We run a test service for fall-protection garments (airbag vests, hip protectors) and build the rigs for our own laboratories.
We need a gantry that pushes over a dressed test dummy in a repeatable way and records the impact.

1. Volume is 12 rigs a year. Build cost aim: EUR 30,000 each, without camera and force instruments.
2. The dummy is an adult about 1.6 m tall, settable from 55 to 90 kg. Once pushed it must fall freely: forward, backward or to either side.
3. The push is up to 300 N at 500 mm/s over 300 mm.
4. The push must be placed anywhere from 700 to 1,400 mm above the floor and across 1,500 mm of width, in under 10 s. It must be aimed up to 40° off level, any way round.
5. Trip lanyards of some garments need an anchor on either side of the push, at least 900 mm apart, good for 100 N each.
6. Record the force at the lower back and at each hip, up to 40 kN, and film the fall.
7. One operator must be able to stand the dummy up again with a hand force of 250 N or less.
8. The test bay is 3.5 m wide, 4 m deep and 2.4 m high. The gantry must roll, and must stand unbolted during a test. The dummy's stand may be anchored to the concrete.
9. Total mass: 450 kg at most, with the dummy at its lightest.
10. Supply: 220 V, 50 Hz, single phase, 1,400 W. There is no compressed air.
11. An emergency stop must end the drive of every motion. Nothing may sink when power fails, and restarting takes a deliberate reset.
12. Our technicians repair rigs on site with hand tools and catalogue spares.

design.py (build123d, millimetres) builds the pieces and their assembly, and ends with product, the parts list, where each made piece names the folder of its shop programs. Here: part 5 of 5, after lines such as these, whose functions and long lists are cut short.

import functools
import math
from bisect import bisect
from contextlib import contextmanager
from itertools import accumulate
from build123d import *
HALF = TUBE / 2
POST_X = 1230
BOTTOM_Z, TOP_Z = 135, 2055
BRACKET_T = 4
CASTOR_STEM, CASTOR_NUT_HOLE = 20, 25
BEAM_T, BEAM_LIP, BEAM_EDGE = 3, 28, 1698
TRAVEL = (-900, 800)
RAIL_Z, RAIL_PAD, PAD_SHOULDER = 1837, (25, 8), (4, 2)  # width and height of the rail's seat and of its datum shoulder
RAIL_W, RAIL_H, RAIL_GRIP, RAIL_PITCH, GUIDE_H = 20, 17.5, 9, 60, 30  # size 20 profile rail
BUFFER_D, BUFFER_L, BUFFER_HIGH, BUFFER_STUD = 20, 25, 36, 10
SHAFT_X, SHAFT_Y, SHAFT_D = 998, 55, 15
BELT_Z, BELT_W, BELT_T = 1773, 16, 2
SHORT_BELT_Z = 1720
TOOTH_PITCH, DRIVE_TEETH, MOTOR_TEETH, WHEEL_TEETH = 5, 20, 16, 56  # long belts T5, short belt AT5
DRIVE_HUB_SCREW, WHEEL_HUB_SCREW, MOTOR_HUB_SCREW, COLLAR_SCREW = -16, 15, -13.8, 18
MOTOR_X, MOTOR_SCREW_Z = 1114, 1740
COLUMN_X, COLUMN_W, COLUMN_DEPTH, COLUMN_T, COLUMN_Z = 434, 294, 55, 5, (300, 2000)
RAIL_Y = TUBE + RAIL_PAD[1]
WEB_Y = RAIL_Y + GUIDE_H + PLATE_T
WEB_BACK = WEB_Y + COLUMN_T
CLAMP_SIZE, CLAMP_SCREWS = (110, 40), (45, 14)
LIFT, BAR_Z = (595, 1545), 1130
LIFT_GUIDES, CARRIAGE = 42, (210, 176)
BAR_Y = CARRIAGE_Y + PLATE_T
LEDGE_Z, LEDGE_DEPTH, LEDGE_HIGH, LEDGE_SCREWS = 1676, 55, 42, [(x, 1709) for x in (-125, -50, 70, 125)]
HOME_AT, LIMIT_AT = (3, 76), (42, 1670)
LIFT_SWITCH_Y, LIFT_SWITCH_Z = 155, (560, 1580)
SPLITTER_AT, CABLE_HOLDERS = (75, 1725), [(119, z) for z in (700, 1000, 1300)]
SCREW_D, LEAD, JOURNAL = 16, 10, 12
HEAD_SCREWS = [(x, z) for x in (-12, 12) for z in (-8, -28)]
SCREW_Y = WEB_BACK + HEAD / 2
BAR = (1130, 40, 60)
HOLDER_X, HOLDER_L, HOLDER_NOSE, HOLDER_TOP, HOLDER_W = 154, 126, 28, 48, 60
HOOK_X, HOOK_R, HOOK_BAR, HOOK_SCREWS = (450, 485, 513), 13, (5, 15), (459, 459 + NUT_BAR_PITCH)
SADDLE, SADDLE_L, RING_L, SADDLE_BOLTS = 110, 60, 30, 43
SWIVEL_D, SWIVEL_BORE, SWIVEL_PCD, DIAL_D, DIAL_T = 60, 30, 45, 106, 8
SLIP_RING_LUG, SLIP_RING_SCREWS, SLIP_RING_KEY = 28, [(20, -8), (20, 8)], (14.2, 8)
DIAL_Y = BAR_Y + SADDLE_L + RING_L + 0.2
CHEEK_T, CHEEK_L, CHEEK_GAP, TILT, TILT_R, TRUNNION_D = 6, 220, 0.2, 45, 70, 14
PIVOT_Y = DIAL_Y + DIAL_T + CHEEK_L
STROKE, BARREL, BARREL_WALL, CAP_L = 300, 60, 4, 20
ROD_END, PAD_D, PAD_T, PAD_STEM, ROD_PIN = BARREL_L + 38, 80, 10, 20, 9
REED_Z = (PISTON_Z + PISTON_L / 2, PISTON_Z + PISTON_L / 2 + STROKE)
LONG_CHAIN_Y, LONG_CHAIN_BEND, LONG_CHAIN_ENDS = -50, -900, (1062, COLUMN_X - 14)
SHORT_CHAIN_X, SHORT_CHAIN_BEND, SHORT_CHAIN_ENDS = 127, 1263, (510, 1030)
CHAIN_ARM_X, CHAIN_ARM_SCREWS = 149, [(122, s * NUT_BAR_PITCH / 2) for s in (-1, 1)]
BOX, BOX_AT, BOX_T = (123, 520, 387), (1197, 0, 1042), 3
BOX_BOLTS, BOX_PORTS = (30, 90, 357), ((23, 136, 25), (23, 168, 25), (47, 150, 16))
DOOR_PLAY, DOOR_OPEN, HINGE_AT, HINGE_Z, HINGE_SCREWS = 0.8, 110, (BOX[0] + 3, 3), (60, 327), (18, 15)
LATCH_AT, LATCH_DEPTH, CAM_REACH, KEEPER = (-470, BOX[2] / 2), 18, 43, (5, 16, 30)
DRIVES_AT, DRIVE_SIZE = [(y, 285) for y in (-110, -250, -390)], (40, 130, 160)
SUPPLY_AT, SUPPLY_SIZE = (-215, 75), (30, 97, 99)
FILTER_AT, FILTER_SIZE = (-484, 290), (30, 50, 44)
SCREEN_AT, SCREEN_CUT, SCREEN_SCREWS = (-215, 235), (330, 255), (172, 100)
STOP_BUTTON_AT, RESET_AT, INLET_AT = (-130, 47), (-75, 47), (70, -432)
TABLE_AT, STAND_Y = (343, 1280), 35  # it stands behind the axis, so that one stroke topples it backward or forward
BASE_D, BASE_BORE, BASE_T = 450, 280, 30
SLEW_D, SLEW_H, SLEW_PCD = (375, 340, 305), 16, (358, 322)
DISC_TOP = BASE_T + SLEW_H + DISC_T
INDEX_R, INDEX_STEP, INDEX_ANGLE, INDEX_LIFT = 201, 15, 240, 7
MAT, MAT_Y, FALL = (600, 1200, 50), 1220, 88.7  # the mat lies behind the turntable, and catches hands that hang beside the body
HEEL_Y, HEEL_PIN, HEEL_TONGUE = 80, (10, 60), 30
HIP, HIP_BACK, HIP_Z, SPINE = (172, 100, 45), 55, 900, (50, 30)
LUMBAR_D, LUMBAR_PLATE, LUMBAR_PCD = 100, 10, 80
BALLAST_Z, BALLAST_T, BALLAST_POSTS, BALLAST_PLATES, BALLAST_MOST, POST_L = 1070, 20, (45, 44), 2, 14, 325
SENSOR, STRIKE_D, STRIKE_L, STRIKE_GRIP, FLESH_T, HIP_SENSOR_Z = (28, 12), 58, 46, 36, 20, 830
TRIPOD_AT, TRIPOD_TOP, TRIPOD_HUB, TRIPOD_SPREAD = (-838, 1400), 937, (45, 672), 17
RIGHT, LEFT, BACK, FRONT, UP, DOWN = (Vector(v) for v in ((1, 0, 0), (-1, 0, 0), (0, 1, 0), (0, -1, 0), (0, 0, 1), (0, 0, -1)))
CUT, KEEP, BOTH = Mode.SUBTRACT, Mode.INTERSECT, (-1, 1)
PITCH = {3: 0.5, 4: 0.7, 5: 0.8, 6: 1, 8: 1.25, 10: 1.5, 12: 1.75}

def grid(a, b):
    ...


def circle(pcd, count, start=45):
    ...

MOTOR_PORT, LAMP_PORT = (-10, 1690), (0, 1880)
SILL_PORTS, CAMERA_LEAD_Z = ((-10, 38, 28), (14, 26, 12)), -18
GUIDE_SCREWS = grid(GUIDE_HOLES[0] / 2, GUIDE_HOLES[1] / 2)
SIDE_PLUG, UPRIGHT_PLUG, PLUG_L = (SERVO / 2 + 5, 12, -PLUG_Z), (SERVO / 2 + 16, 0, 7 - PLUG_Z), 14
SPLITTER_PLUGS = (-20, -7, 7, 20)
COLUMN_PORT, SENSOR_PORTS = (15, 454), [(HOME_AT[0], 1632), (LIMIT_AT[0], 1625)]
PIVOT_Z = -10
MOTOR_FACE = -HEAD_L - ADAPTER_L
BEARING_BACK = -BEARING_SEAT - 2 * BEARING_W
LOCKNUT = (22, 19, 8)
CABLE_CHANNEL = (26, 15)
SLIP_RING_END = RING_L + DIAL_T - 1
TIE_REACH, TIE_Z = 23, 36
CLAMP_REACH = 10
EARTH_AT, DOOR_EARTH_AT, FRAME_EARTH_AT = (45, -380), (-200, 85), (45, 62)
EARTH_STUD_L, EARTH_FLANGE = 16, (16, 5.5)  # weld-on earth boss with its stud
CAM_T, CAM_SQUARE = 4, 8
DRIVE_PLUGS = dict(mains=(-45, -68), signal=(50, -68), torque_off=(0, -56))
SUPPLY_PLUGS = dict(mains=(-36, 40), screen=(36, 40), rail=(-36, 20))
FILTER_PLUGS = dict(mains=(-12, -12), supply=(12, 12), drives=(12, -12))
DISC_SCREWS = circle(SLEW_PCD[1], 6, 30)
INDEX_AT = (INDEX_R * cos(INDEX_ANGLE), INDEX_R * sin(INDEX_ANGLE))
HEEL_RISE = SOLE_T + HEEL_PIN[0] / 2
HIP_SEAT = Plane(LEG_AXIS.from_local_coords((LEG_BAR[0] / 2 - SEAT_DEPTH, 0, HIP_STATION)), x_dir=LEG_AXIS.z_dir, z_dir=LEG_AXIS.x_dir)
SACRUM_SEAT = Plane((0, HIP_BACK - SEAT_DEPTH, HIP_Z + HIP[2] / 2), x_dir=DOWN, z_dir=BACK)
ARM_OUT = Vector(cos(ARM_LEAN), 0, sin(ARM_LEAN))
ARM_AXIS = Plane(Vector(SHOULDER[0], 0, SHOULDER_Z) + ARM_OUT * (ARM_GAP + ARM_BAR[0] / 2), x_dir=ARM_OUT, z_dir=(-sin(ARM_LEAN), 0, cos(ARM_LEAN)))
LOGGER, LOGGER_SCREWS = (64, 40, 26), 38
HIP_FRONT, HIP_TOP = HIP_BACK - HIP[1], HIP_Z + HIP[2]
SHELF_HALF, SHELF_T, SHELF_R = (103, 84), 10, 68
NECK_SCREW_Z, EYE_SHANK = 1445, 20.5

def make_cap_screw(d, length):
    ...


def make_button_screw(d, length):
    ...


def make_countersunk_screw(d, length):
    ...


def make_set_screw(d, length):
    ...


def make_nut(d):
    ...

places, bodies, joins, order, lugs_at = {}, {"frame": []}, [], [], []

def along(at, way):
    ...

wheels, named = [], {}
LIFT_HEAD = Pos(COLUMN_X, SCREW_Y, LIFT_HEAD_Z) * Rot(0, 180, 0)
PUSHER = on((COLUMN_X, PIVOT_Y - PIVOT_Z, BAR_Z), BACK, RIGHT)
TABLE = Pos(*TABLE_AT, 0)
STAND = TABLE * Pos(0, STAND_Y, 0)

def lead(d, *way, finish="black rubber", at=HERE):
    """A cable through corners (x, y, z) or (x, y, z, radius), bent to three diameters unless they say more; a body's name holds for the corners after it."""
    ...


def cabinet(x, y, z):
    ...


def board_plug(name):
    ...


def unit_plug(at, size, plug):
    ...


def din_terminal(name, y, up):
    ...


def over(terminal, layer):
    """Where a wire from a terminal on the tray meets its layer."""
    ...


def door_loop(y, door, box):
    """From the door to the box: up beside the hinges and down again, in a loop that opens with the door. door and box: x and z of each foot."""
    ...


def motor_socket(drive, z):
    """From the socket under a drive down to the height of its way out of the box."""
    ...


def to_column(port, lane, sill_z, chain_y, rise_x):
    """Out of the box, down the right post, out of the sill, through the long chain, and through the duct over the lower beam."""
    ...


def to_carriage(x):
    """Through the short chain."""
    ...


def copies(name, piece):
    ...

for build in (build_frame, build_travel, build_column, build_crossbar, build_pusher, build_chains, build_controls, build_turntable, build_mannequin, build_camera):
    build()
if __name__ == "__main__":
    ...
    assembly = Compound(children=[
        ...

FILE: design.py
        *copies("Button screw M5x14", make_button_screw(5, 14)),  # Button screw M5x14
        *copies("Button screw M5x16", make_button_screw(5, 16)),  # Button screw M5x16
        *copies("Button screw M5x20", make_button_screw(5, 20)),  # Button screw M5x20
        *copies("Button screw M6x10", make_button_screw(6, 10)),  # Button screw M6x10
        *copies("Button screw M6x12", make_button_screw(6, 12)),  # Button screw M6x12
        *copies("Button screw M6x16", make_button_screw(6, 16)),  # Button screw M6x16
        *copies("Button screw M6x30", make_button_screw(6, 30)),  # Button screw M6x30
        *copies("Button screw M8x50", make_button_screw(8, 50)),  # Button screw M8x50
        *copies("Button screw M8x80", make_button_screw(8, 80)),  # Button screw M8x80
        *copies("Cap screw M3x16", make_cap_screw(3, 16)),  # Cap screw M3x16
        *copies("Cap screw M5x12", make_cap_screw(5, 12)),  # Cap screw M5x12
        *copies("Cap screw M5x14", make_cap_screw(5, 14)),  # Cap screw M5x14
        *copies("Cap screw M5x16", make_cap_screw(5, 16)),  # Cap screw M5x16
        *copies("Cap screw M5x20", make_cap_screw(5, 20)),  # Cap screw M5x20
        *copies("Cap screw M5x35", make_cap_screw(5, 35)),  # Cap screw M5x35
        *copies("Cap screw M5x40", make_cap_screw(5, 40)),  # Cap screw M5x40
        *copies("Cap screw M5x75", make_cap_screw(5, 75)),  # Cap screw M5x75
        *copies("Cap screw M6x12", make_cap_screw(6, 12)),  # Cap screw M6x12
        *copies("Cap screw M6x20", make_cap_screw(6, 20)),  # Cap screw M6x20
        *copies("Cap screw M8x16", make_cap_screw(8, 16)),  # Cap screw M8x16
        *copies("Cap screw M8x20", make_cap_screw(8, 20)),  # Cap screw M8x20
        *copies("Cap screw M8x25", make_cap_screw(8, 25)),  # Cap screw M8x25
        *copies("Cap screw M8x35", make_cap_screw(8, 35)),  # Cap screw M8x35
        *copies("Cap screw M8x45", make_cap_screw(8, 45)),  # Cap screw M8x45
        *copies("Cap screw M8x50", make_cap_screw(8, 50)),  # Cap screw M8x50
        *copies("Cap screw M8x60", make_cap_screw(8, 60)),  # Cap screw M8x60
        *copies("Cap screw M8x100", make_cap_screw(8, 100)),  # Cap screw M8x100
        *copies("Cap screw M10x55", make_cap_screw(10, 55)),  # Cap screw M10x55
        *copies("Countersunk screw M3x6", make_countersunk_screw(3, 6)),  # Countersunk screw M3x6
        *copies("Countersunk screw M3x8", make_countersunk_screw(3, 8)),  # Countersunk screw M3x8
        *copies("Countersunk screw M6x20", make_countersunk_screw(6, 20)),  # Countersunk screw M6x20
        *copies("Countersunk screw M8x20", make_countersunk_screw(8, 20)),  # Countersunk screw M8x20
        *copies("Nut M4", make_nut(4)),  # Nut M4
        *copies("Nut M5", make_nut(5)),  # Nut M5
        *copies("Nut M10", make_nut(10)),  # Nut M10
        *copies("Nut M12", make_nut(12)),  # Nut M12
        *copies("Set screw M4x4", make_set_screw(4, 4)),  # Set screw M4x4
        *copies("Set screw M4x6", make_set_screw(4, 6)),  # Set screw M4x6
        *copies("Set screw M5x8", make_set_screw(5, 8)),  # Set screw M5x8
    ])

    GREY, PALE, WHITE, BLUE = "#9a9ea3 paint", "#c3c7cf paint", "#dde1e8 paint", "#1a55b2 paint"
    STEEL, SHEET, ALU, STAINLESS = "mild steel S235", "steel DC01", "aluminium 6061-T6", "stainless steel 304"
    MADE = {
        (STEEL, GREY): "Top tube, Rear top tube, Bottom tube, Left shelf, Right shelf, Upper beam, Lower beam, Beam strap, Beam rib, Column, Riser, Ledge, Drop bracket, Drop plate, Chain angle, Slide lug, Chain slide, Latch keeper",
        (STEEL, PALE): "Left post, Right post, Left rear post, Right rear post, Left sill, Right sill, Side tube, Castor stub, Castor pad, Cleat",
        (STEEL, WHITE): "Upper cross tube, Lower cross tube, Rail pad",
        (STEEL, BLUE): "Left corner, Right corner, T bracket",
        (STEEL, "black paint"): "Hook",
        (STEEL, "zinc steel"): "Crush sleeve, Crossbar sleeve, Nut bar, Clamp bar, Shaft bracket, Motor bracket, Idler bracket, Flag, Stop, Chain arm, Heel stop, Ballast plate, Sole, Heel pin, Leg bar, Hip block, Spine, Ballast shelf, Ballast tie, Shoulder bar, Neck post",
        (STEEL, "nickel"): "Dial, Cheek, Guide strip",
        (STEEL, "chrome"): "Base ring, Top disc",
        (SHEET, GREY): "Control box, Door",
        ("galvanised steel DX51D", "zinc steel"): "Tray",
        ("hardened shaft steel", "steel"): "Line shaft",
        ("steel C45", "nickel"): "Stub shaft, Swivel spigot, Trunnion, Float bush, Shoulder bush, Strike cap",
        (STAINLESS, "stainless steel"): "Push rod, Rod flange, Scale",
        (ALU, "aluminium"): "Travel plate, Belt block, Carriage, Nut housing, Foot block, Bearing block, Motor adapter, Holder, Holder plate, Saddle, Swivel ring, Front cap, Pad",
        ("aluminium 6063-T6", "aluminium"): "Crossbar, Barrel",
        ("phosphor bronze", "bronze"): "Rod bush",
        ("acetal (POM)", "white plastic"): "Piston, Tip bush, Arm bar",
        ("rubber NBR", "black rubber"): "Rear cushion, Front cushion, Pad face, Friction washer",
        ("rubber NBR", "#b5b8bd plastic"): "Flesh pad, Elbow ring",
        ("PA12", "chrome paint"): "Head, Chest front, Chest back, Waist half, Pelvis, " + ", ".join(f"{hand} {limb}" for hand in ("Left", "Right") for limb in ("foot", "shin", "thigh", "upper arm", "forearm", "hand")),
        ("PA12", "white plastic"): "Upper guard, Lower guard, Nip guard, Cable duct",
        ("FR4", "green plastic"): "IO board",
    }
    pieces = {name: {"folder": name.lower().replace(" ", "_"), "material": material, "finish": finish} for (material, finish), names in MADE.items() for name in names.split(", ")}

    def thread(d, start, way, length, male=False, pitch=None):
        return {"male": male, "d": d, "pitch": pitch or PITCH[d], "from": list(start), "to": list(Vector(start) + way * length)}

    pieces["Ballast shelf"]["threads"] = [thread(10, (x, y, 0), DOWN, SHELF_T) for x, y in grid(*BALLAST_POSTS)]

    def buy(sold_as, *parts):
        """Each part: its name, material, finish, grams and threads."""
        for name, material, finish, grams, *threads in parts:
            pieces[name] = {"bought": sold_as, "material": material, "finish": finish, "grams": grams, **({"threads": threads} if threads else {})}

    BLACK = "black plastic"
    buy("ribbed tube plug 65 x 65", ("Tube plug", "HDPE", "#d5d8e0 plastic", 21))
    buy("swivel castor 75 mm with cast nylon wheel and total lock, 250 kg, M12 stem", ("Castor fork", "steel", "zinc steel", 620, thread(12, (0, 0, 0), UP, CASTOR_STEM, True)), ("Castor wheel", "PA6", "white plastic", 100))
    buy("LED signal lamp 24 V 2 W", ("Lamp", "PC", "#aeb6c8 plastic", 80), ("Lamp lens", "PC", "#1c35a8 plastic", 20))
    buy("linear guide HG20, sealed blocks", ("Travel rail", "steel", "steel", 4410), ("Lift rail", "steel", "steel", 2490),
        ("Guide block", "steel", "steel", 300, *(thread(5, (x, y, GUIDE_H), DOWN, 7) for x, y in GUIDE_SCREWS)))
    buy("rubber buffer 20 x 25 with M6 stud", ("Buffer", "rubber", "black rubber", 14, thread(6, (0, 0, 0), DOWN, BUFFER_STUD, True)))
    buy("flange bearing KFL002, sealed", ("Flange housing", "zinc", "zinc steel", 95), ("Flange insert", "steel", "blackened steel", 31, thread(4, (0, 11, COLLAR_SCREW), FRONT, 3.5)))
    buy("rigid clamp coupling 28 x 34, bore 15, 20 N m", ("Line coupling", "aluminium", "aluminium", 42))
    buy("clamp coupling 30 x 34, bores 14 and 10, 5 N m", ("Servo coupling", "aluminium", "aluminium", 55))
    buy("timing pulley 20 T5, bore 15", ("Drive pulley", "aluminium", "aluminium", 42, thread(5, (0, 13, DRIVE_HUB_SCREW), FRONT, 5.5)))
    buy("timing pulley 56 AT5, bore 15", ("Reduction pulley", "aluminium", "aluminium", 290, thread(5, (0, 14, WHEEL_HUB_SCREW), FRONT, 6.5)))
    buy("timing pulley 16 AT5, bore 14", ("Motor pulley", "aluminium", "aluminium", 22, thread(4, (0, 12, MOTOR_HUB_SCREW), FRONT, 5)))
    buy("flanged idler 50 x 19 on sealed ball bearings", ("End idler", "aluminium", "black paint", 105), ("End idler sleeve", "steel", "steel", 14))
    buy("flat idler 30 x 19 on sealed ball bearings", ("Back roller", "aluminium", "aluminium", 35), ("Back roller sleeve", "steel", "steel", 14))
    buy("timing belt 16 T5, steel cord, by the metre", ("Long belt", "TPU", "black rubber", 250))
    buy("timing belt 16 AT5 420", ("Short belt", "TPU", "black rubber", 22))
    buy("belt clamp plate 16 T5", ("Belt clamp", "aluminium", "aluminium", 105, *(thread(5, (x, y, 0), DOWN, 10) for x, y in grid(*CLAMP_SCREWS))))
    # The column's 68 kg at 28.6 mm a turn are 20 times the travel servo's rotor
    buy("AC servo motor 220 V 400 W, 1.27 N m, 3000 rpm, 17 bit encoder, high-inertia rotor 0.7 kg cm2", ("Servo", "aluminium", "black paint", 1100), ("Servo shaft", "steel", "steel", 120))
    buy("AC servo motor 220 V 400 W, 1.27 N m, 3000 rpm, 17 bit encoder, upright plug", ("Push servo", "aluminium", "black paint", 1100), ("Push servo shaft", "steel", "steel", 120))
    buy("AC servo motor 220 V 400 W, 1.27 N m, 3000 rpm, 17 bit encoder, 24 V brake", ("Braked servo", "aluminium", "black paint", 1600), ("Braked servo shaft", "steel", "steel", 120))
    journal = thread(JOURNAL, (0, 0, BEARING_BACK), DOWN, 10, True, 1)
    buy("ball screw 16 x 10, 1233 long, ends machined", ("Lift screw", "steel", "steel", 1800, journal), ("Lift nut", "steel", "steel", 220))
    buy("ball screw 16 x 10, 476 long, ends machined", ("Push screw", "steel", "steel", 660, journal), ("Push nut", "steel", "steel", 220))
    buy("angular contact ball bearing 7001 2RS", ("Thrust bearing outer", "steel", "steel", 15), ("Thrust bearing inner", "steel", "steel", 8))
    buy("inductive sensor M18, 24 V, 8 mm", ("Home sensor", "brass", "#a9a6c4 plastic", 45, thread(18, (0, 0, 0), DOWN, 26, True, 1)))
    buy("inductive block sensor 24 V, 10 mm", ("Limit sensor", "PBT-GF30", "white plastic", 28))
    buy("inductive sensor M12, 24 V, 4 mm", ("Lift sensor", "brass", "nickel", 28, thread(12, (0, 0, 0), DOWN, COLUMN_T, True, 1)))
    buy("self-adhesive cable holder 32 x 24", ("Cable holder", "PA6", BLACK, 4))
    buy("self-adhesive stand-off mount with cable tie", ("Tie mount", "PA6", BLACK, 2))
    buy("rubber-lined P-clip 4 x 15 for M6", ("Cable clamp", "steel", "zinc steel", 4))
    buy("bearing locknut M12 x 1 with locking screw", ("Locknut", "steel", "blackened steel", 15, thread(JOURNAL, (0, 0, 0), UP, LOCKNUT[2], False, 1)))
    buy("sensor splitter box, 4 x M8", ("Splitter", "PA6", BLACK, 40))
    buy("reed switch 24 V 0.1 A, screw-on", ("Reed switch", "PA6", BLACK, 4))
    buy("cable chain 29 x 56, R48, 93 links", ("Long chain", "PA6-GF30", BLACK, 1700))
    buy("cable chain 18 x 40, R48, 67 links", ("Short chain", "PA6-GF30", "#303134 plastic", 380))
    buy("thumb screw M6 x 25", ("Thumb screw", "steel", "stainless steel", 16, thread(6, (0, 0, 0), DOWN, 25, True)))
    buy("adjustable clamping lever M8 x 20, 78 long", ("Tilt lever", "zinc", "black paint", 90, thread(8, (0, 0, 0), DOWN, 20, True)))
    buy("adjustable clamping lever M8 x 45, 63 long", ("Swivel lever", "zinc", "black paint", 100, thread(8, (0, 0, 0), DOWN, 45, True)))
    buy("rod wiper 25 x 33 x 5", ("Wiper", "rubber NBR", "black rubber", 2))
    buy("servo drive 220 V 400 W, 2.8 A, 8.4 A peak, two-channel safe torque off, 40 x 130 x 160", ("Servo drive", "aluminium", "#3a3d42 plastic", 800))
    buy("power supply 220 V to 24 V 3 A, 30 x 97 x 99", ("Power supply", "aluminium", "aluminium", 300))
    buy("mains filter 250 V 10 A", ("Mains filter", "steel", "zinc steel", 140))
    buy("top-hat rail 35 x 7.5, 200 long", ("DIN rail", "steel", "zinc steel", 72))
    buy("residual-current breaker with overload 230 V 10 A 30 mA", ("Breaker", "PA6", "white plastic", 170))
    buy("contactor 230 V 16 A, 24 V coil, with mirror contact", ("Contactor", "PA6", "#8a8f96 plastic", 240))
    buy("two-channel safety relay 24 V with feedback loop, 18 x 125 x 86", ("Safety relay", "PA6", "yellow plastic", 150))
    buy("terminal blocks 10 way, 24 A", ("Terminal block", "PA6", "#b5b8bd plastic", 160))
    buy("panel computer 15 inch with a powered network port, 24 V 45 W", ("Panel computer", "aluminium", "#9a9ea3 paint", 3200), ("Screen glass", "glass", "#15181d plastic", 310), ("Screen tape", "foam", "black rubber", 2))
    buy("emergency stop button 22 mm, 2 NC", ("Stop button", "PA6", "#b5121f plastic", 40, thread(22, (0, 0, 0), DOWN, 14, True, 1.5)))
    buy("push button 22 mm, 1 NO", ("Reset button", "PA6", "#1c35a8 plastic", 30, thread(22, (0, 0, 0), DOWN, 14, True, 1.5)))
    buy("ring nut M22 x 1.5", ("Button nut", "PA6", BLACK, 3, thread(22, (0, 0, 0), UP, 6, False, 1.5)))
    buy("weld-on earth boss 16 with an M5 stud, unplated", ("Earth stud", "steel", "steel", 10, thread(5, (0, 0, EARTH_FLANGE[1]), UP, EARTH_STUD_L - EARTH_FLANGE[1], True)))
    buy("corner hinge 50 for a cabinet door, with a stop at 110 degrees", ("Hinge base", "steel", "stainless steel", 33), ("Hinge leaf", "steel", "stainless steel", 28))
    buy("quarter-turn cabinet latch M22, key worked, with friction spring", ("Latch body", "zinc", "chrome", 38, thread(22, (0, 0, 0), DOWN, 14, True, 1.5)),
        ("Latch spindle", "zinc", "chrome", 17, thread(5, (0, 0, 0.3 - LATCH_DEPTH - CAM_T), UP, 10)))
    buy("latch cam 43 with an 8 mm square", ("Latch cam", "steel", "zinc steel", 30))
    buy("mains inlet IEC C14 with switch and fuse, 250 V 10 A", ("Mains inlet", "PA6", BLACK, 40))
    for d, grams in ((28, 2.5), (25, 2), (16, 1), (12, 0.6), (9, 0.4)):
        buy(f"cable grommet {d}", (f"Grommet {d}", "rubber", "black rubber", grams))
    buy("toothed lock washer DIN 6798 A 5.3", ("Lock washer", "steel", "zinc steel", 0.3))
    buy("earth lug, ring terminal M5 for 1.5 mm2", ("Earth lug", "copper", "zinc steel", 1))
    buy("flange nut DIN 6923 M8", ("Flange nut", "steel", "zinc steel", 7, thread(8, (0, 0, 0), UP, 8)))
    buy("slip ring, 4 x 10 A and 10 signal ways", ("Slip ring stator", "aluminium", "black paint", 70), ("Slip ring rotor", "PBT-GF30", BLACK, 14))
    buy("slewing ring bearing 375 x 305 x 16, sealed", ("Slewing outer", "steel", "chrome", 2200), ("Slewing inner", "steel", "chrome", 2050, *(thread(6, (x, y, SLEW_H - 1), DOWN, SLEW_H - 1) for x, y in DISC_SCREWS)))
    buy("sprung index plunger M12 x 1.5, pin 6", ("Index body", "steel", "stainless steel", 20, thread(12, (0, 0, 0), DOWN, 22, True, 1.5)), ("Index pin", "steel", "stainless steel", 38))
    buy(f"threaded rod M10 x {POST_L}", ("Ballast post", "steel", "zinc steel", 163, thread(10, (0, 0, 0), DOWN, POST_L, True)))
    buy("three-axis piezoelectric force sensor 2.5, 2.5 and 5 kN", ("Force sensor", "steel", "stainless steel", 60))
    buy("nine-channel charge amplifier and radio logger with 500 g accelerometer, switch, USB-C socket and protected 3.7 V cell", ("Logger", "aluminium", "aluminium", 130))
    buy("test dummy's lumbar column 100 x 115, polyurethane 90 Shore A with bonded steel ends, 4 x M8 on 80", ("Lumbar", "TPU", "black rubber", 890),
        ("Lumbar plate", "steel", "zinc steel", 600, *(thread(8, (x, y, 0), UP, LUMBAR_PLATE) for x, y in circle(LUMBAR_PCD, 4))))
    buy("eye bolt DIN 580 M12, 340 kg", ("Lifting eye", "steel", "zinc steel", 150, thread(12, (0, 0, 0), DOWN, EYE_SHANK, True)))
    buy("rope tackle 4 to 1 with swivel tang 40 x 6, cam cleat, snap hook and 14 m of 6 mm rope, 200 kg", ("Tackle", "aluminium", "#b5b8bd paint", 700))
    buy("landing mat 1200 x 600 x 50, firm closed-cell foam", ("Landing mat", "foam", "#dde1e8 plastic", 3600))

    buy("camera tripod, 940 high", ("Tripod", "aluminium", "#1c1e21 paint", 1400, thread(6.35, (0, 0, TRIPOD_TOP), UP, 5, True, 1.27)))
    buy("high-speed camera 5 megapixel, 10 GigE, powered by its network cable, 48 V 12 W", ("Camera", "aluminium", "#1c1e21 paint", 160, thread(6.35, (0, 0, 0), UP, 7, False, 1.27), thread(25.4, (19, 0, 43), LEFT, 6, False, 0.794)))
    buy("C-mount lens 4 mm", ("Lens", "aluminium", "#1c1e21 paint", 70, thread(25.4, (0, 0, 0), DOWN, 4, True, 0.794)))
    STANDARD = {"Cap screw": "ISO4762", "Button screw": "ISO7380", "Countersunk screw": "ISO10642", "Set screw": "ISO4026", "Nut": "ISO4032", "Washer": "ISO7089"}
    pieces |= {name: {"bought": f"{STANDARD[kind]} {size}"} for name in places for kind, _, size in [name.rpartition(" ")] if kind in STANDARD and size[0] == "M"}
    pieces |= {name: {"bought": sold_as} for name, sold_as in {"Tip clip": "DIN6799 8", "Clinch nut": "CLINCH M4", "Standoff M3": "STANDOFF M3x8", "Standoff M4": "STANDOFF M4x8", "Rod pin": "ISO2338 4x24",
                                                               "Magnet": "MAGNET 10x3", "Foot bearing inner": "BEARING 6000", "Foot bearing outer": "BEARING 6000"}.items()}

    def joint(name, kind, carrier, moves, at, axis, **words):
        return {"name": name, "type": kind, "on": carrier, "moves": moves, "at": list(at), "axis": list(axis), **words}

    travel_range, lift_range = [x - COLUMN_X for x in TRAVEL], [z - BAR_Z for z in LIFT]
    holders, holder_out = (("left", -1, 1, CARRIAGE[0] / 2, "Carriage-1"), ("right", 1, 2, CHAIN_ARM_X + 3, "Chain arm-1")), HOOK_X[0] - HOLDER_X - HOLDER_L
    SERVO_TORQUE, EFFICIENCY = (1.27, 3.81), 0.9
    belt_force = [round(torque * WHEEL_TEETH / MOTOR_TEETH * math.tau / (DRIVE_TEETH * TOOTH_PITCH / 1000) * EFFICIENCY) for torque in SERVO_TORQUE]
    screw_force = [round(torque * math.tau / (LEAD / 1000) * EFFICIENCY) for torque in SERVO_TORQUE]
    pad_at = [COLUMN_X, PIVOT_Y - PIVOT_Z + ROD_END + PAD_T + 8, BAR_Z]

    # Electrics
    # 220 V, 10 A: inlet with switch and fuse, residual-current breaker, filter; from there to the 24 V supply, and through the contactor to the terminals and the three drives (1.5 mm2).
    # 24 V, 3 A: from the supply to the panel computer (1.9 A with the camera), and by the terminals to the safety relay and the IO board (0.8 A), which makes its own 5 V.
    # Travel, lift and push motors, 2.8 A and 8.4 A peak: each has its own drive and one 8 mm hybrid chain cable for bends of 6 diameters (4 x 0.5 mm2, an encoder pair and a brake pair).
    #   The travel cable runs up the right post, the lift cable through the long chain, the push cable through both chains and the slip ring in the swivel.
    # Lift brake, 24 V 0.3 A: through the safety relay's contact and a transistor on the IO board, the brake lead to the lift drive's socket, and on in the hybrid cable. It closes without power.
    # The IO board's plugs differ by series or pin count, so that no lead fits a socket with another pin-out.
    # Drives: step, direction, enable and alarm from the IO board, one signal lead each. The board takes its orders from the panel computer by USB.
    # Home, limit and both lift sensors: leads to the splitter on the column, and one 6 mm cable through the long chain to the board's inputs.
    #   A flag covers the home and the limit sensor together only at an end of the travel. The lift sensors see a guide block 32 before each end.
    # Reed switches of the pusher: one 4 mm cable beside the push cable to the board's inputs. Lamp: a transistor on the board, lead up the right post.
    # Stop button: two contacts to the safety relay. Its two channels open the safe-torque-off inputs of all three drives (one four-core lead from drive to drive), which ends their torque at once;
    #   it also drops the contactor and closes the brake. The contactor's mirror contact lies in the reset loop, so that a welded contactor bars the reset.
    # Earth: from the inlet to a stud in the box, and from there to the door's stud, the post's stud, and by the terminals to filter, supply, each drive and, in its cable, each motor.
    # Cables are tied to the combs at the chains' ends, which take their pull; the ties are left off
    # Camera: one network cable with power from the panel computer, through the bottom tube.
    # Force sensors at the sacrum and both hips: each has a 3 mm lead with three coaxial cores to the radio logger in the pelvis, which has its own cell. The logger's accelerometer rates forward falls.
    POWER, SIGNAL, MAINS, LOW, EARTH = "#2a2b2e plastic", "#55585e plastic", ("#6b3f22 plastic", "#2a5bb8 plastic"), ("red plastic", "black plastic"), "#8fb020 plastic"
    X, post_x, port_x = COLUMN_X, POST_X + MOTOR_PORT[0], BOX_PORTS[0][0]
    low_port, high_port, small_port = (z for _, z, _ in BOX_PORTS)
    motor_plug = Vector(MOTOR_X, SHAFT_Y, BEAM_EDGE) + SIDE_PLUG + BACK * PLUG_L
    lift_plug = (LIFT_HEAD * Pos(0, 0, MOTOR_FACE) * Rot(0, 0, 90) * Pos(Vector(SIDE_PLUG) + BACK * PLUG_L)).position
    push_plug = (PUSHER * Pos(0, 0, MOTOR_FACE) * Rot(0, 0, -90) * Pos(Vector(UPRIGHT_PLUG) + RIGHT * PLUG_L)).position
    port_z, channel_y, splitter_y = COLUMN_PORT[1], WEB_BACK + 11, WEB_BACK + 8
    sockets = [(X + SPLITTER_AT[0] + x, splitter_y, SPLITTER_AT[1] - 18) for x in SPLITTER_PLUGS]
    saddle_y, rotor_y, barrel_top = BAR_Y + SADDLE_L - CABLE_CHANNEL[1], BAR_Y + SADDLE_L + SLIP_RING_END, BAR_Z + BARREL / 2
    riser_y, loop_z = DIAL_Y + DIAL_T + TIE_REACH, BAR_Z + 175  # the push cable's arch, which gives for the tilt
    loop_r = (push_plug.Y - riser_y) / 2
    reeds, clamp_x = [PUSHER.position.Y + z for z in REED_Z], X + HEAD_SCREWS[0][0] - CLAMP_REACH
    lane_x, _, lane_z = cabinet(BOX_PORTS[2][0], 0, small_port)
    screen_y, (tripod_x, tripod_y), lead_z = SCREEN_AT[0] + SCREEN_CUT[0] / 2, TRIPOD_AT, BOTTOM_Z + CAMERA_LEAD_Z
    sacrum_plug, hip_plug = (seat.from_local_coords((SENSOR[0] / 2 + 8, 0, SENSOR[1] / 2)) for seat in (SACRUM_SEAT, HIP_SEAT))
    logger_y, logger_z, under_hip = HIP_FRONT - LOGGER[2] / 2, SACRUM_SEAT.origin.Z - LOGGER[1] / 2, HIP_Z - 12
    cables = [
        lead(8, *motor_socket(0, high_port + 4.5), (post_x, 38, BOX_AT[2] + high_port + 4.5), (post_x, 38, MOTOR_PORT[1]), (post_x, 115, MOTOR_PORT[1]), (motor_plug.X, 115, motor_plug.Z), motor_plug, finish=POWER),
        lead(8, *motor_socket(1, high_port - 4), *to_column((port_x, high_port - 4), 45.5, 126, LONG_CHAIN_Y - 14, 11), (X + 11, 75, port_z), (X + 11, 152, port_z), (X + 112, 152, port_z), (X + 112, channel_y, 520),
             (X + 112, channel_y, 1620), (X + 112, lift_plug.Y, 1700), (X + 112, lift_plug.Y, lift_plug.Z), lift_plug, finish=POWER),
        lead(8, *motor_socket(2, low_port - 3.5), *to_column((port_x, low_port - 3.5), 30.5, 141, LONG_CHAIN_Y + 4, 27.5), (X + 27.5, 60, 462), (X + 27.5, 105, 462), (X + SHORT_CHAIN_X - 8, 105, 462), *to_carriage(-8),
             (X + SHORT_CHAIN_X - 8, 9, 1003), (X + 157, 45, 1003), (X + 157, 205, 1003), (X + 120, saddle_y + 5, 1055), (X + 120, saddle_y + 5, BAR_Z - 4), (X + SLIP_RING_LUG, saddle_y + 5, BAR_Z - 4), finish=POWER),
        lead(8, "yoke", (X, rotor_y, BAR_Z - 4), (X, riser_y, BAR_Z - 4), (X, riser_y, loop_z, loop_r), "barrel", (X, push_plug.Y, loop_z, loop_r), push_plug, finish=POWER),
        lead(6, board_plug("column"), over(board_plug("column"), 52), cabinet(52, -62, low_port + 4.5), cabinet(port_x, -32, low_port + 4.5), *to_column((port_x, low_port + 4.5), 38, 133.5, LONG_CHAIN_Y - 5, 19),
             (X + 19, 75, port_z), (X + 19, 142, port_z), (X + 128, 142, port_z), (X + 128, splitter_y, 505), (X + 128, splitter_y, SPLITTER_AT[1]), (X + SPLITTER_AT[0] + 33, splitter_y, SPLITTER_AT[1]), finish=SIGNAL),
        lead(4, board_plug("reeds"), over(board_plug("reeds"), 62), cabinet(62, -48, low_port + 1), cabinet(port_x + 7, -22, low_port + 1),
             (post_x + 7, 22, BOX_AT[2] + low_port + 1), (post_x - 8, 38, 1150), *to_column((port_x - 8, 0), 38, 133.5, LONG_CHAIN_Y + 12, 34.5)[1:], (X + 34.5, 60, 462), (X + 34.5, 96, 462), (X + SHORT_CHAIN_X + 7, 96, 462),
             (X + SHORT_CHAIN_X + 7, 105, 495), *to_carriage(7), (X + SHORT_CHAIN_X + 7, 9, 1013), (X + 155, 30, 1013), (X + 155, 200, 1013), (X + 130, saddle_y + 7, 1060), (X + 130, saddle_y + 7, BAR_Z + 6), (X + SLIP_RING_LUG, saddle_y + 7, BAR_Z + 6), finish=SIGNAL),
        lead(4, "yoke", (X - 5, rotor_y, BAR_Z + 6), (X - 5, DIAL_Y + DIAL_T + 12, BAR_Z + 6), "barrel", (clamp_x, DIAL_Y + DIAL_T + 30, barrel_top + 6), (clamp_x, reeds[0] - 60, barrel_top + 6), (X, reeds[0] - 25, barrel_top + 3), (X, reeds[0] - 7, barrel_top + 3), finish=SIGNAL),
        *(lead(2, "barrel", (X + s * 2, reeds[0] + 7, barrel_top + 2), (X + s * 2, reeds[1] - 7, barrel_top + 2), finish=finish) for s, finish in zip(BOTH, LOW)),
        lead(3, "column", (X + HOME_AT[0], HOME_AT[1], LEDGE_Z - 26), (X + HOME_AT[0], HOME_AT[1], SENSOR_PORTS[0][1]), (X + HOME_AT[0], channel_y, SENSOR_PORTS[0][1]), (sockets[0][0], splitter_y, SENSOR_PORTS[0][1]), sockets[0], finish=SIGNAL),
        lead(3, "column", (X + LIMIT_AT[0], WEB_Y - 11, LIMIT_AT[1] - 23), (X + LIMIT_AT[0], WEB_Y - 11, SENSOR_PORTS[1][1]), (X + LIMIT_AT[0], channel_y + 7, SENSOR_PORTS[1][1]), (X + LIMIT_AT[0], channel_y + 7, 1672),
             (*sockets[1][:2], 1690), sockets[1], finish=SIGNAL),
        *(lead(3, "column", (X + 134, LIFT_SWITCH_Y, z + 6), (X + 134, LIFT_SWITCH_Y, z + 20), (X + 136, y, z + 45), (X + 136, y, 1645), (X + 122, y, 1676), (*socket_at[:2], 1688), socket_at, finish=SIGNAL)
          for z, y, socket_at in zip(LIFT_SWITCH_Z, (139, 143), sockets[2:])),
        lead(4, board_plug("lamp"), over(board_plug("lamp"), 44), (lane_x, -20, lane_z + 3), (lane_x, HALF, lane_z + 3), (lane_x, HALF, LAMP_PORT[1]), (POST_X + HALF + BRACKET_T, HALF, LAMP_PORT[1]), finish=SIGNAL),
        lead(5, "door", cabinet(98, screen_y, 190), *door_loop(-28, (98, 190), (64, 200)), (lane_x, -28, lane_z - 3), (lane_x, SILL_PORTS[1][1], lane_z - 3), (lane_x, SILL_PORTS[1][1], lead_z), (tripod_x, SILL_PORTS[1][1], lead_z), (tripod_x, 90, lead_z),
             (tripod_x, 110, 2.5), (tripod_x, tripod_y - 266, 2.5), (tripod_x, tripod_y - 58, TRIPOD_HUB[1] + 25), (tripod_x, tripod_y - 42, TRIPOD_TOP + 35), (tripod_x, tripod_y - 22, TRIPOD_TOP + 35)),
        lead(3, "mannequin", sacrum_plug, (0, sacrum_plug.Y, under_hip - 2), (0, logger_y, under_hip - 2), (0, logger_y, logger_z), finish=SIGNAL, at=STAND),
        *(lead(3, "mannequin", *((s * x, y, z) for x, y, z in (hip_plug, (hip_plug.X - 3, 0, under_hip), (hip_plug.X - 3, -32, under_hip), (20, logger_y, under_hip), (20, logger_y, logger_z))), finish=SIGNAL, at=STAND) for s in BOTH),
    ]

    def wire(d, start, end, layer, finish):
        cables.append(lead(d, start, over(start, layer), over(end, layer), end, finish=finish))

    def cores(start, end, layer, finishes):
        for y, finish in zip((-3, 3, 0), finishes):
            wire(2.8, Vector(start) + BACK * y, Vector(end) + BACK * y, layer, finish)

    inlet_z, earth_terminal = BOX_AT[2] + 26, din_terminal("Terminal block", -10, -1)
    for s, finish in zip(BOTH, MAINS):
        terminal = din_terminal("Breaker", s * 6, -1)
        cables.append(lead(2.8, (*over(terminal, 76)[:2], inlet_z), over(terminal, 76), terminal, finish=finish))
    cables.append(lead(2.8, cabinet(INLET_AT[0] + 3, INLET_AT[1] + 23.5, 14), *lugs_at[0][::-1], finish=EARTH))
    cables.append(lead(2.8, "door", *lugs_at[5], cabinet(108, -150, DOOR_EARTH_AT[1]), *door_loop(-46, (108, DOOR_EARTH_AT[1]), (72, 9)), cabinet(72, -320, 9), *lugs_at[1][::-1], finish=EARTH))
    cables.append(lead(2.8, *lugs_at[3], cabinet(25, -330, 9), cabinet(25, -60, 9), cabinet(FRAME_EARTH_AT[0], -30, 12), *lugs_at[4][::-1], finish=EARTH))
    cables.append(lead(2.8, *lugs_at[2], cabinet(20, earth_terminal[1], 20), cabinet(76, earth_terminal[1], 20), over(earth_terminal, 76), earth_terminal, finish=EARTH))
    cores(din_terminal("Breaker", 0, 1), unit_plug(FILTER_AT, FILTER_SIZE, FILTER_PLUGS["mains"]), 71, MAINS)
    cores(unit_plug(FILTER_AT, FILTER_SIZE, FILTER_PLUGS["supply"]), unit_plug(SUPPLY_AT, SUPPLY_SIZE, SUPPLY_PLUGS["mains"]), 64, (*MAINS, EARTH))
    wire(2.8, din_terminal("Terminal block", 9, 1), unit_plug(FILTER_AT, FILTER_SIZE, FILTER_PLUGS["mains"]), 83, EARTH)
    cores(unit_plug(FILTER_AT, FILTER_SIZE, FILTER_PLUGS["drives"]), din_terminal("Contactor", -14, 1), 74, MAINS)
    cores(din_terminal("Contactor", 10, -1), din_terminal("Terminal block", -18, -1), 71, MAINS)
    relay, torque_off = din_terminal("Safety relay", 0, 1), [unit_plug(at, DRIVE_SIZE, DRIVE_PLUGS["torque_off"]) for at in DRIVES_AT]
    for at, y, layer, axis, start, end in zip(DRIVES_AT, (0, -10, -20), (71, 74, 77), ("travel", "lift", "push"), (*torque_off[1:], relay), torque_off):
        cores(din_terminal("Terminal block", y, 1), unit_plug(at, DRIVE_SIZE, DRIVE_PLUGS["mains"]), layer, (*MAINS, EARTH))
        wire(4, board_plug(axis), unit_plug(at, DRIVE_SIZE, DRIVE_PLUGS["signal"]), 81, SIGNAL)
        wire(4, Vector(start) + BACK * 2, Vector(end) + FRONT * 2, 81, "yellow plastic")
    cores(unit_plug(SUPPLY_AT, SUPPLY_SIZE, SUPPLY_PLUGS["rail"]), din_terminal("Terminal block", 18, 1), 71, LOW)
    cores(din_terminal("Terminal block", 18, -1), board_plug("supply"), 72, LOW)
    cores(din_terminal("Terminal block", 4, -1), din_terminal("Safety relay", -3, -1), 80, LOW)
    cores(din_terminal("Safety relay", -3, 1), din_terminal("Contactor", 0, 1), 71, LOW)
    cores(din_terminal("Safety relay", 3, 1), din_terminal("Contactor", 14, 1), 77, LOW)
    wire(3, din_terminal("Safety relay", 6, 1), board_plug("safety"), 83, SIGNAL)
    relay, brake = din_terminal("Safety relay", 6, -1), motor_socket(1, 0)[0]
    cables.append(lead(3, board_plug("brake"), over(board_plug("brake"), 48), (BOX_AT[0] + 48, brake[1], brake[2] + 3), (brake[0] + 7, brake[1], brake[2] + 3), finish=SIGNAL))
    cables.append(lead(4, "door", cabinet(100, STOP_BUTTON_AT[0], STOP_BUTTON_AT[1] + 10), cabinet(100, STOP_BUTTON_AT[0], 75), *door_loop(-34, (108, 75), (76, 30)), cabinet(76, -300, 30), over(relay, 92), relay, finish=SIGNAL))
    cables.append(lead(4, "door", cabinet(98, screen_y, 165), *door_loop(-20, (98, 165), (64, 29)), over(board_plug("usb"), 64), board_plug("usb"), finish=SIGNAL))
    for s, finish in zip(BOTH, LOW):
        relay, supply = din_terminal("Safety relay", 1.5 * s + 0.5, -1), Vector(unit_plug(SUPPLY_AT, SUPPLY_SIZE, SUPPLY_PLUGS["screen"])) + BACK * 3 * s
        cables.append(lead(2, "door", cabinet(100, RESET_AT[0] + 3 * s, RESET_AT[1] + 9.5), cabinet(100, RESET_AT[0] + 3 * s, 68 - s), *door_loop(s - 40, (108, 68 - s), (76, 24 + s)), cabinet(76, -300, 24 + s),
                           cabinet(88, INLET_AT[1] + 50, 24 + s), over(relay, 88), relay, finish=finish))
        cables.append(lead(2.8, "door", cabinet(98, screen_y, 140 - 2 * s), *door_loop(1.5 * s - 13, (98, 140 - 2 * s), (58, 120 - 2 * s)), over(supply, 58), supply, finish=finish))

    product = {
        "name": "Fall-protection garment test gantry",
        "yearly": 12,
        "pieces": pieces,
        "bodies": bodies,
        "joins": joins,
        "joints": [
            joint("travel", "slide", "frame", "column", (COLUMN_X, RAIL_Y, RAIL_Z), RIGHT, range=travel_range),
            joint("lift", "slide", "column", "carriage", (COLUMN_X, SCREW_Y, BAR_Z), UP, range=lift_range),
            joint("swivel", "hinge", "carriage", "yoke", (COLUMN_X, DIAL_Y, BAR_Z), BACK, holds_by=["Swivel ring-1", "Swivel spigot-1"]),
            joint("tilt", "hinge", "yoke", "barrel", (COLUMN_X, PIVOT_Y, BAR_Z), RIGHT, range=[0, TILT], holds_by=["Tilt lever-1", "Cheek-1"]),
            joint("push", "slide", "barrel", "rod", PUSHER.position, BACK, range=[0, STROKE]),
            joint("turntable", "hinge", "frame", "turntable", (*TABLE_AT, BASE_T), UP, after={"index pin": INDEX_LIFT}, holds_by=["Index pin-1", "Base ring-1"]),
            joint("index pin", "slide", "turntable", "index pin", (TABLE * Pos(*INDEX_AT, DISC_TOP)).position, UP, range=[0, INDEX_LIFT], holds_by="hand"),  # a spring in the plunger holds it down
            # The mannequin stands free. This is its fall backward onto the mat; other ways, its heel pins lift out and it tips over its toes or a sole's edge
            joint("fall", "hinge", "turntable", "mannequin", (STAND * Pos(0, HEEL_Y, DISC_TOP + HEEL_RISE)).position, LEFT, range=[0, FALL], lifts_off=True, holds_by="load"),
            # The arms are raised by hand to dress it, and set forward for a fall on the hip
            *(joint(f"{hand} shoulder", "hinge", "mannequin", f"{hand} arm", (turn * Pos(ARM_AXIS.origin)).position, along(turn, ARM_OUT), holds_by=[f"Friction washer-{k}", f"Arm bar-{k}"])
              for hand, turn, k in (("right", STAND, 1), ("left", STAND * Rot(0, 0, 180), 2))),
            *(joint(f"{hand} holder", "slide", "carriage", f"{hand} holder", (COLUMN_X + s * HOLDER_X, BAR_Y + BAR[1] / 2, BAR_Z), RIGHT * s, range=[inner - HOLDER_X, holder_out], holds_by=[f"Thumb screw-{k}", "Crossbar-1"])
              for hand, s, k, inner, _ in holders),
            joint("latch", "hinge", "door", "latch", cabinet(BOX[0], *LATCH_AT), RIGHT, holds_by=["Latch spindle-1", "Latch body-1"]),
            joint("door", "hinge", "frame", "door", cabinet(*HINGE_AT, HINGE_Z[0]), UP, range=[0, DOOR_OPEN], after={"latch": 90}, holds_by="hand"),
            joint("line shaft", "hinge", "frame", "line shaft", (SHAFT_X, SHAFT_Y, BELT_Z), UP),
            joint("travel motor", "hinge", "frame", "travel motor", (MOTOR_X, SHAFT_Y, SHORT_BELT_Z), UP),
            joint("lift screw", "hinge", "column", "lift screw", LIFT_HEAD.position, UP),
            joint("push screw", "hinge", "barrel", "push screw", PUSHER.position, BACK),
            *(joint(name, "hinge", "frame", name, at, UP) for name, _, at, *_ in wheels),
        ],
        "stops": [
            *({"joint": "travel", "at": at, "between": ["Travel plate-2", buffer]} for at, buffer in zip(travel_range, named["travel buffers"])),
            *({"joint": "lift", "at": at, "between": ["Carriage-1", buffer]} for at, buffer in zip(lift_range, named["lift buffers"])),
            *({"joint": "tilt", "at": at, "between": ["Tilt lever-1", "Cheek-1"]} for at in (0, TILT)),
            *({"joint": f"{hand} holder", "at": at, "between": [f"Holder-{k}", met]} for hand, _, k, inner, inside in holders for at, met in ((inner - HOLDER_X, inside), (holder_out, f"Hook-{k}"))),
            {"joint": "door", "at": 0, "between": ["Door-1", "Control box-1"]},
            {"joint": "door", "at": DOOR_OPEN, "between": ["Hinge leaf-1", "Hinge base-1"]},
            {"joint": "push", "at": 0, "between": ["Push nut-1", "Rear cushion-1"]},
            {"joint": "push", "at": STROKE, "between": ["Rod flange-1", "Front cushion-1"]},
        ],
        "couples": [
            {"follows": "line shaft", "drive": "travel", "ratio": -360 / (DRIVE_TEETH * TOOTH_PITCH), "between": ["Drive pulley-2", "Belt clamp-1"], "belt": "Long belt-2"},
            {"follows": "travel motor", "drive": "line shaft", "between": ["Motor pulley-1", named["wheel"]], "belt": "Short belt-1"},
            *({"follows": name, "drive": "line shaft", "between": [wheel, drive], "belt": band, **({"crossed": True} if back else {})} for name, wheel, _, back, drive, band in wheels),
            {"follows": "lift screw", "drive": "lift", "ratio": -360 / LEAD, "between": ["Lift screw-1", "Lift nut-1"], "unit": True},
            {"follows": "push screw", "drive": "push", "ratio": -360 / LEAD, "between": ["Push screw-1", "Push nut-1"], "unit": True},
        ],
        "slings": [["Long chain-1", "frame", "column"], ["Short chain-1", "column", "carriage"]],  # cable chains, which roll in their bends
        "drives": [
            {"joint": "travel", "by": named["travel motor"], "rated": belt_force[0], "peak": belt_force[1], "speed": 300},
            {"joint": "lift", "by": named["lift motor"], "rated": screw_force[0], "peak": screw_force[1], "speed": 150, "brake": True},
            {"joint": "push", "by": named["push motor"], "rated": screw_force[0], "peak": screw_force[1], "speed": 500},  # its drive limits the thrust to 300 N
        ],
        "tools": [{"on": "Pad face-1", "at": pad_at, "payload_kg": 0}],
        "carries": [{"on": ["Pad face-1"], "newtons": 300, "way": [0, -1, 0]}],
        "cables": cables,
        "order": order,
        "beside": ["Base ring-1", "Landing mat-1", "Tripod-1", "Camera-1", "Lens-1"],  # they stand apart from the gantry; the base ring's floor anchors are left off
        "show": [
            {"move": {"travel": -600, "lift": -350, "swivel": 90, "tilt": TILT, "index pin": INDEX_LIFT}, "seconds": 1.4},
            {"move": {"travel": TABLE_AT[0] - COLUMN_X, "lift": 130, "swivel": 0, "tilt": 0, "turntable": 360}, "seconds": 1.8},
            {"move": {"push": 151, "index pin": 0}, "seconds": 0.5},
            {"move": {"push": STROKE, "fall": 8.3}, "seconds": 0.5, "steady": True},
            {"move": {"fall": FALL}, "seconds": 1},
            {"move": {"push": 0}, "seconds": 0.8},
        ],
        "spec": {"grams": 352000,
                 "volts": 220, "watts": 1400, "size": [None, None, 2093]},
    }
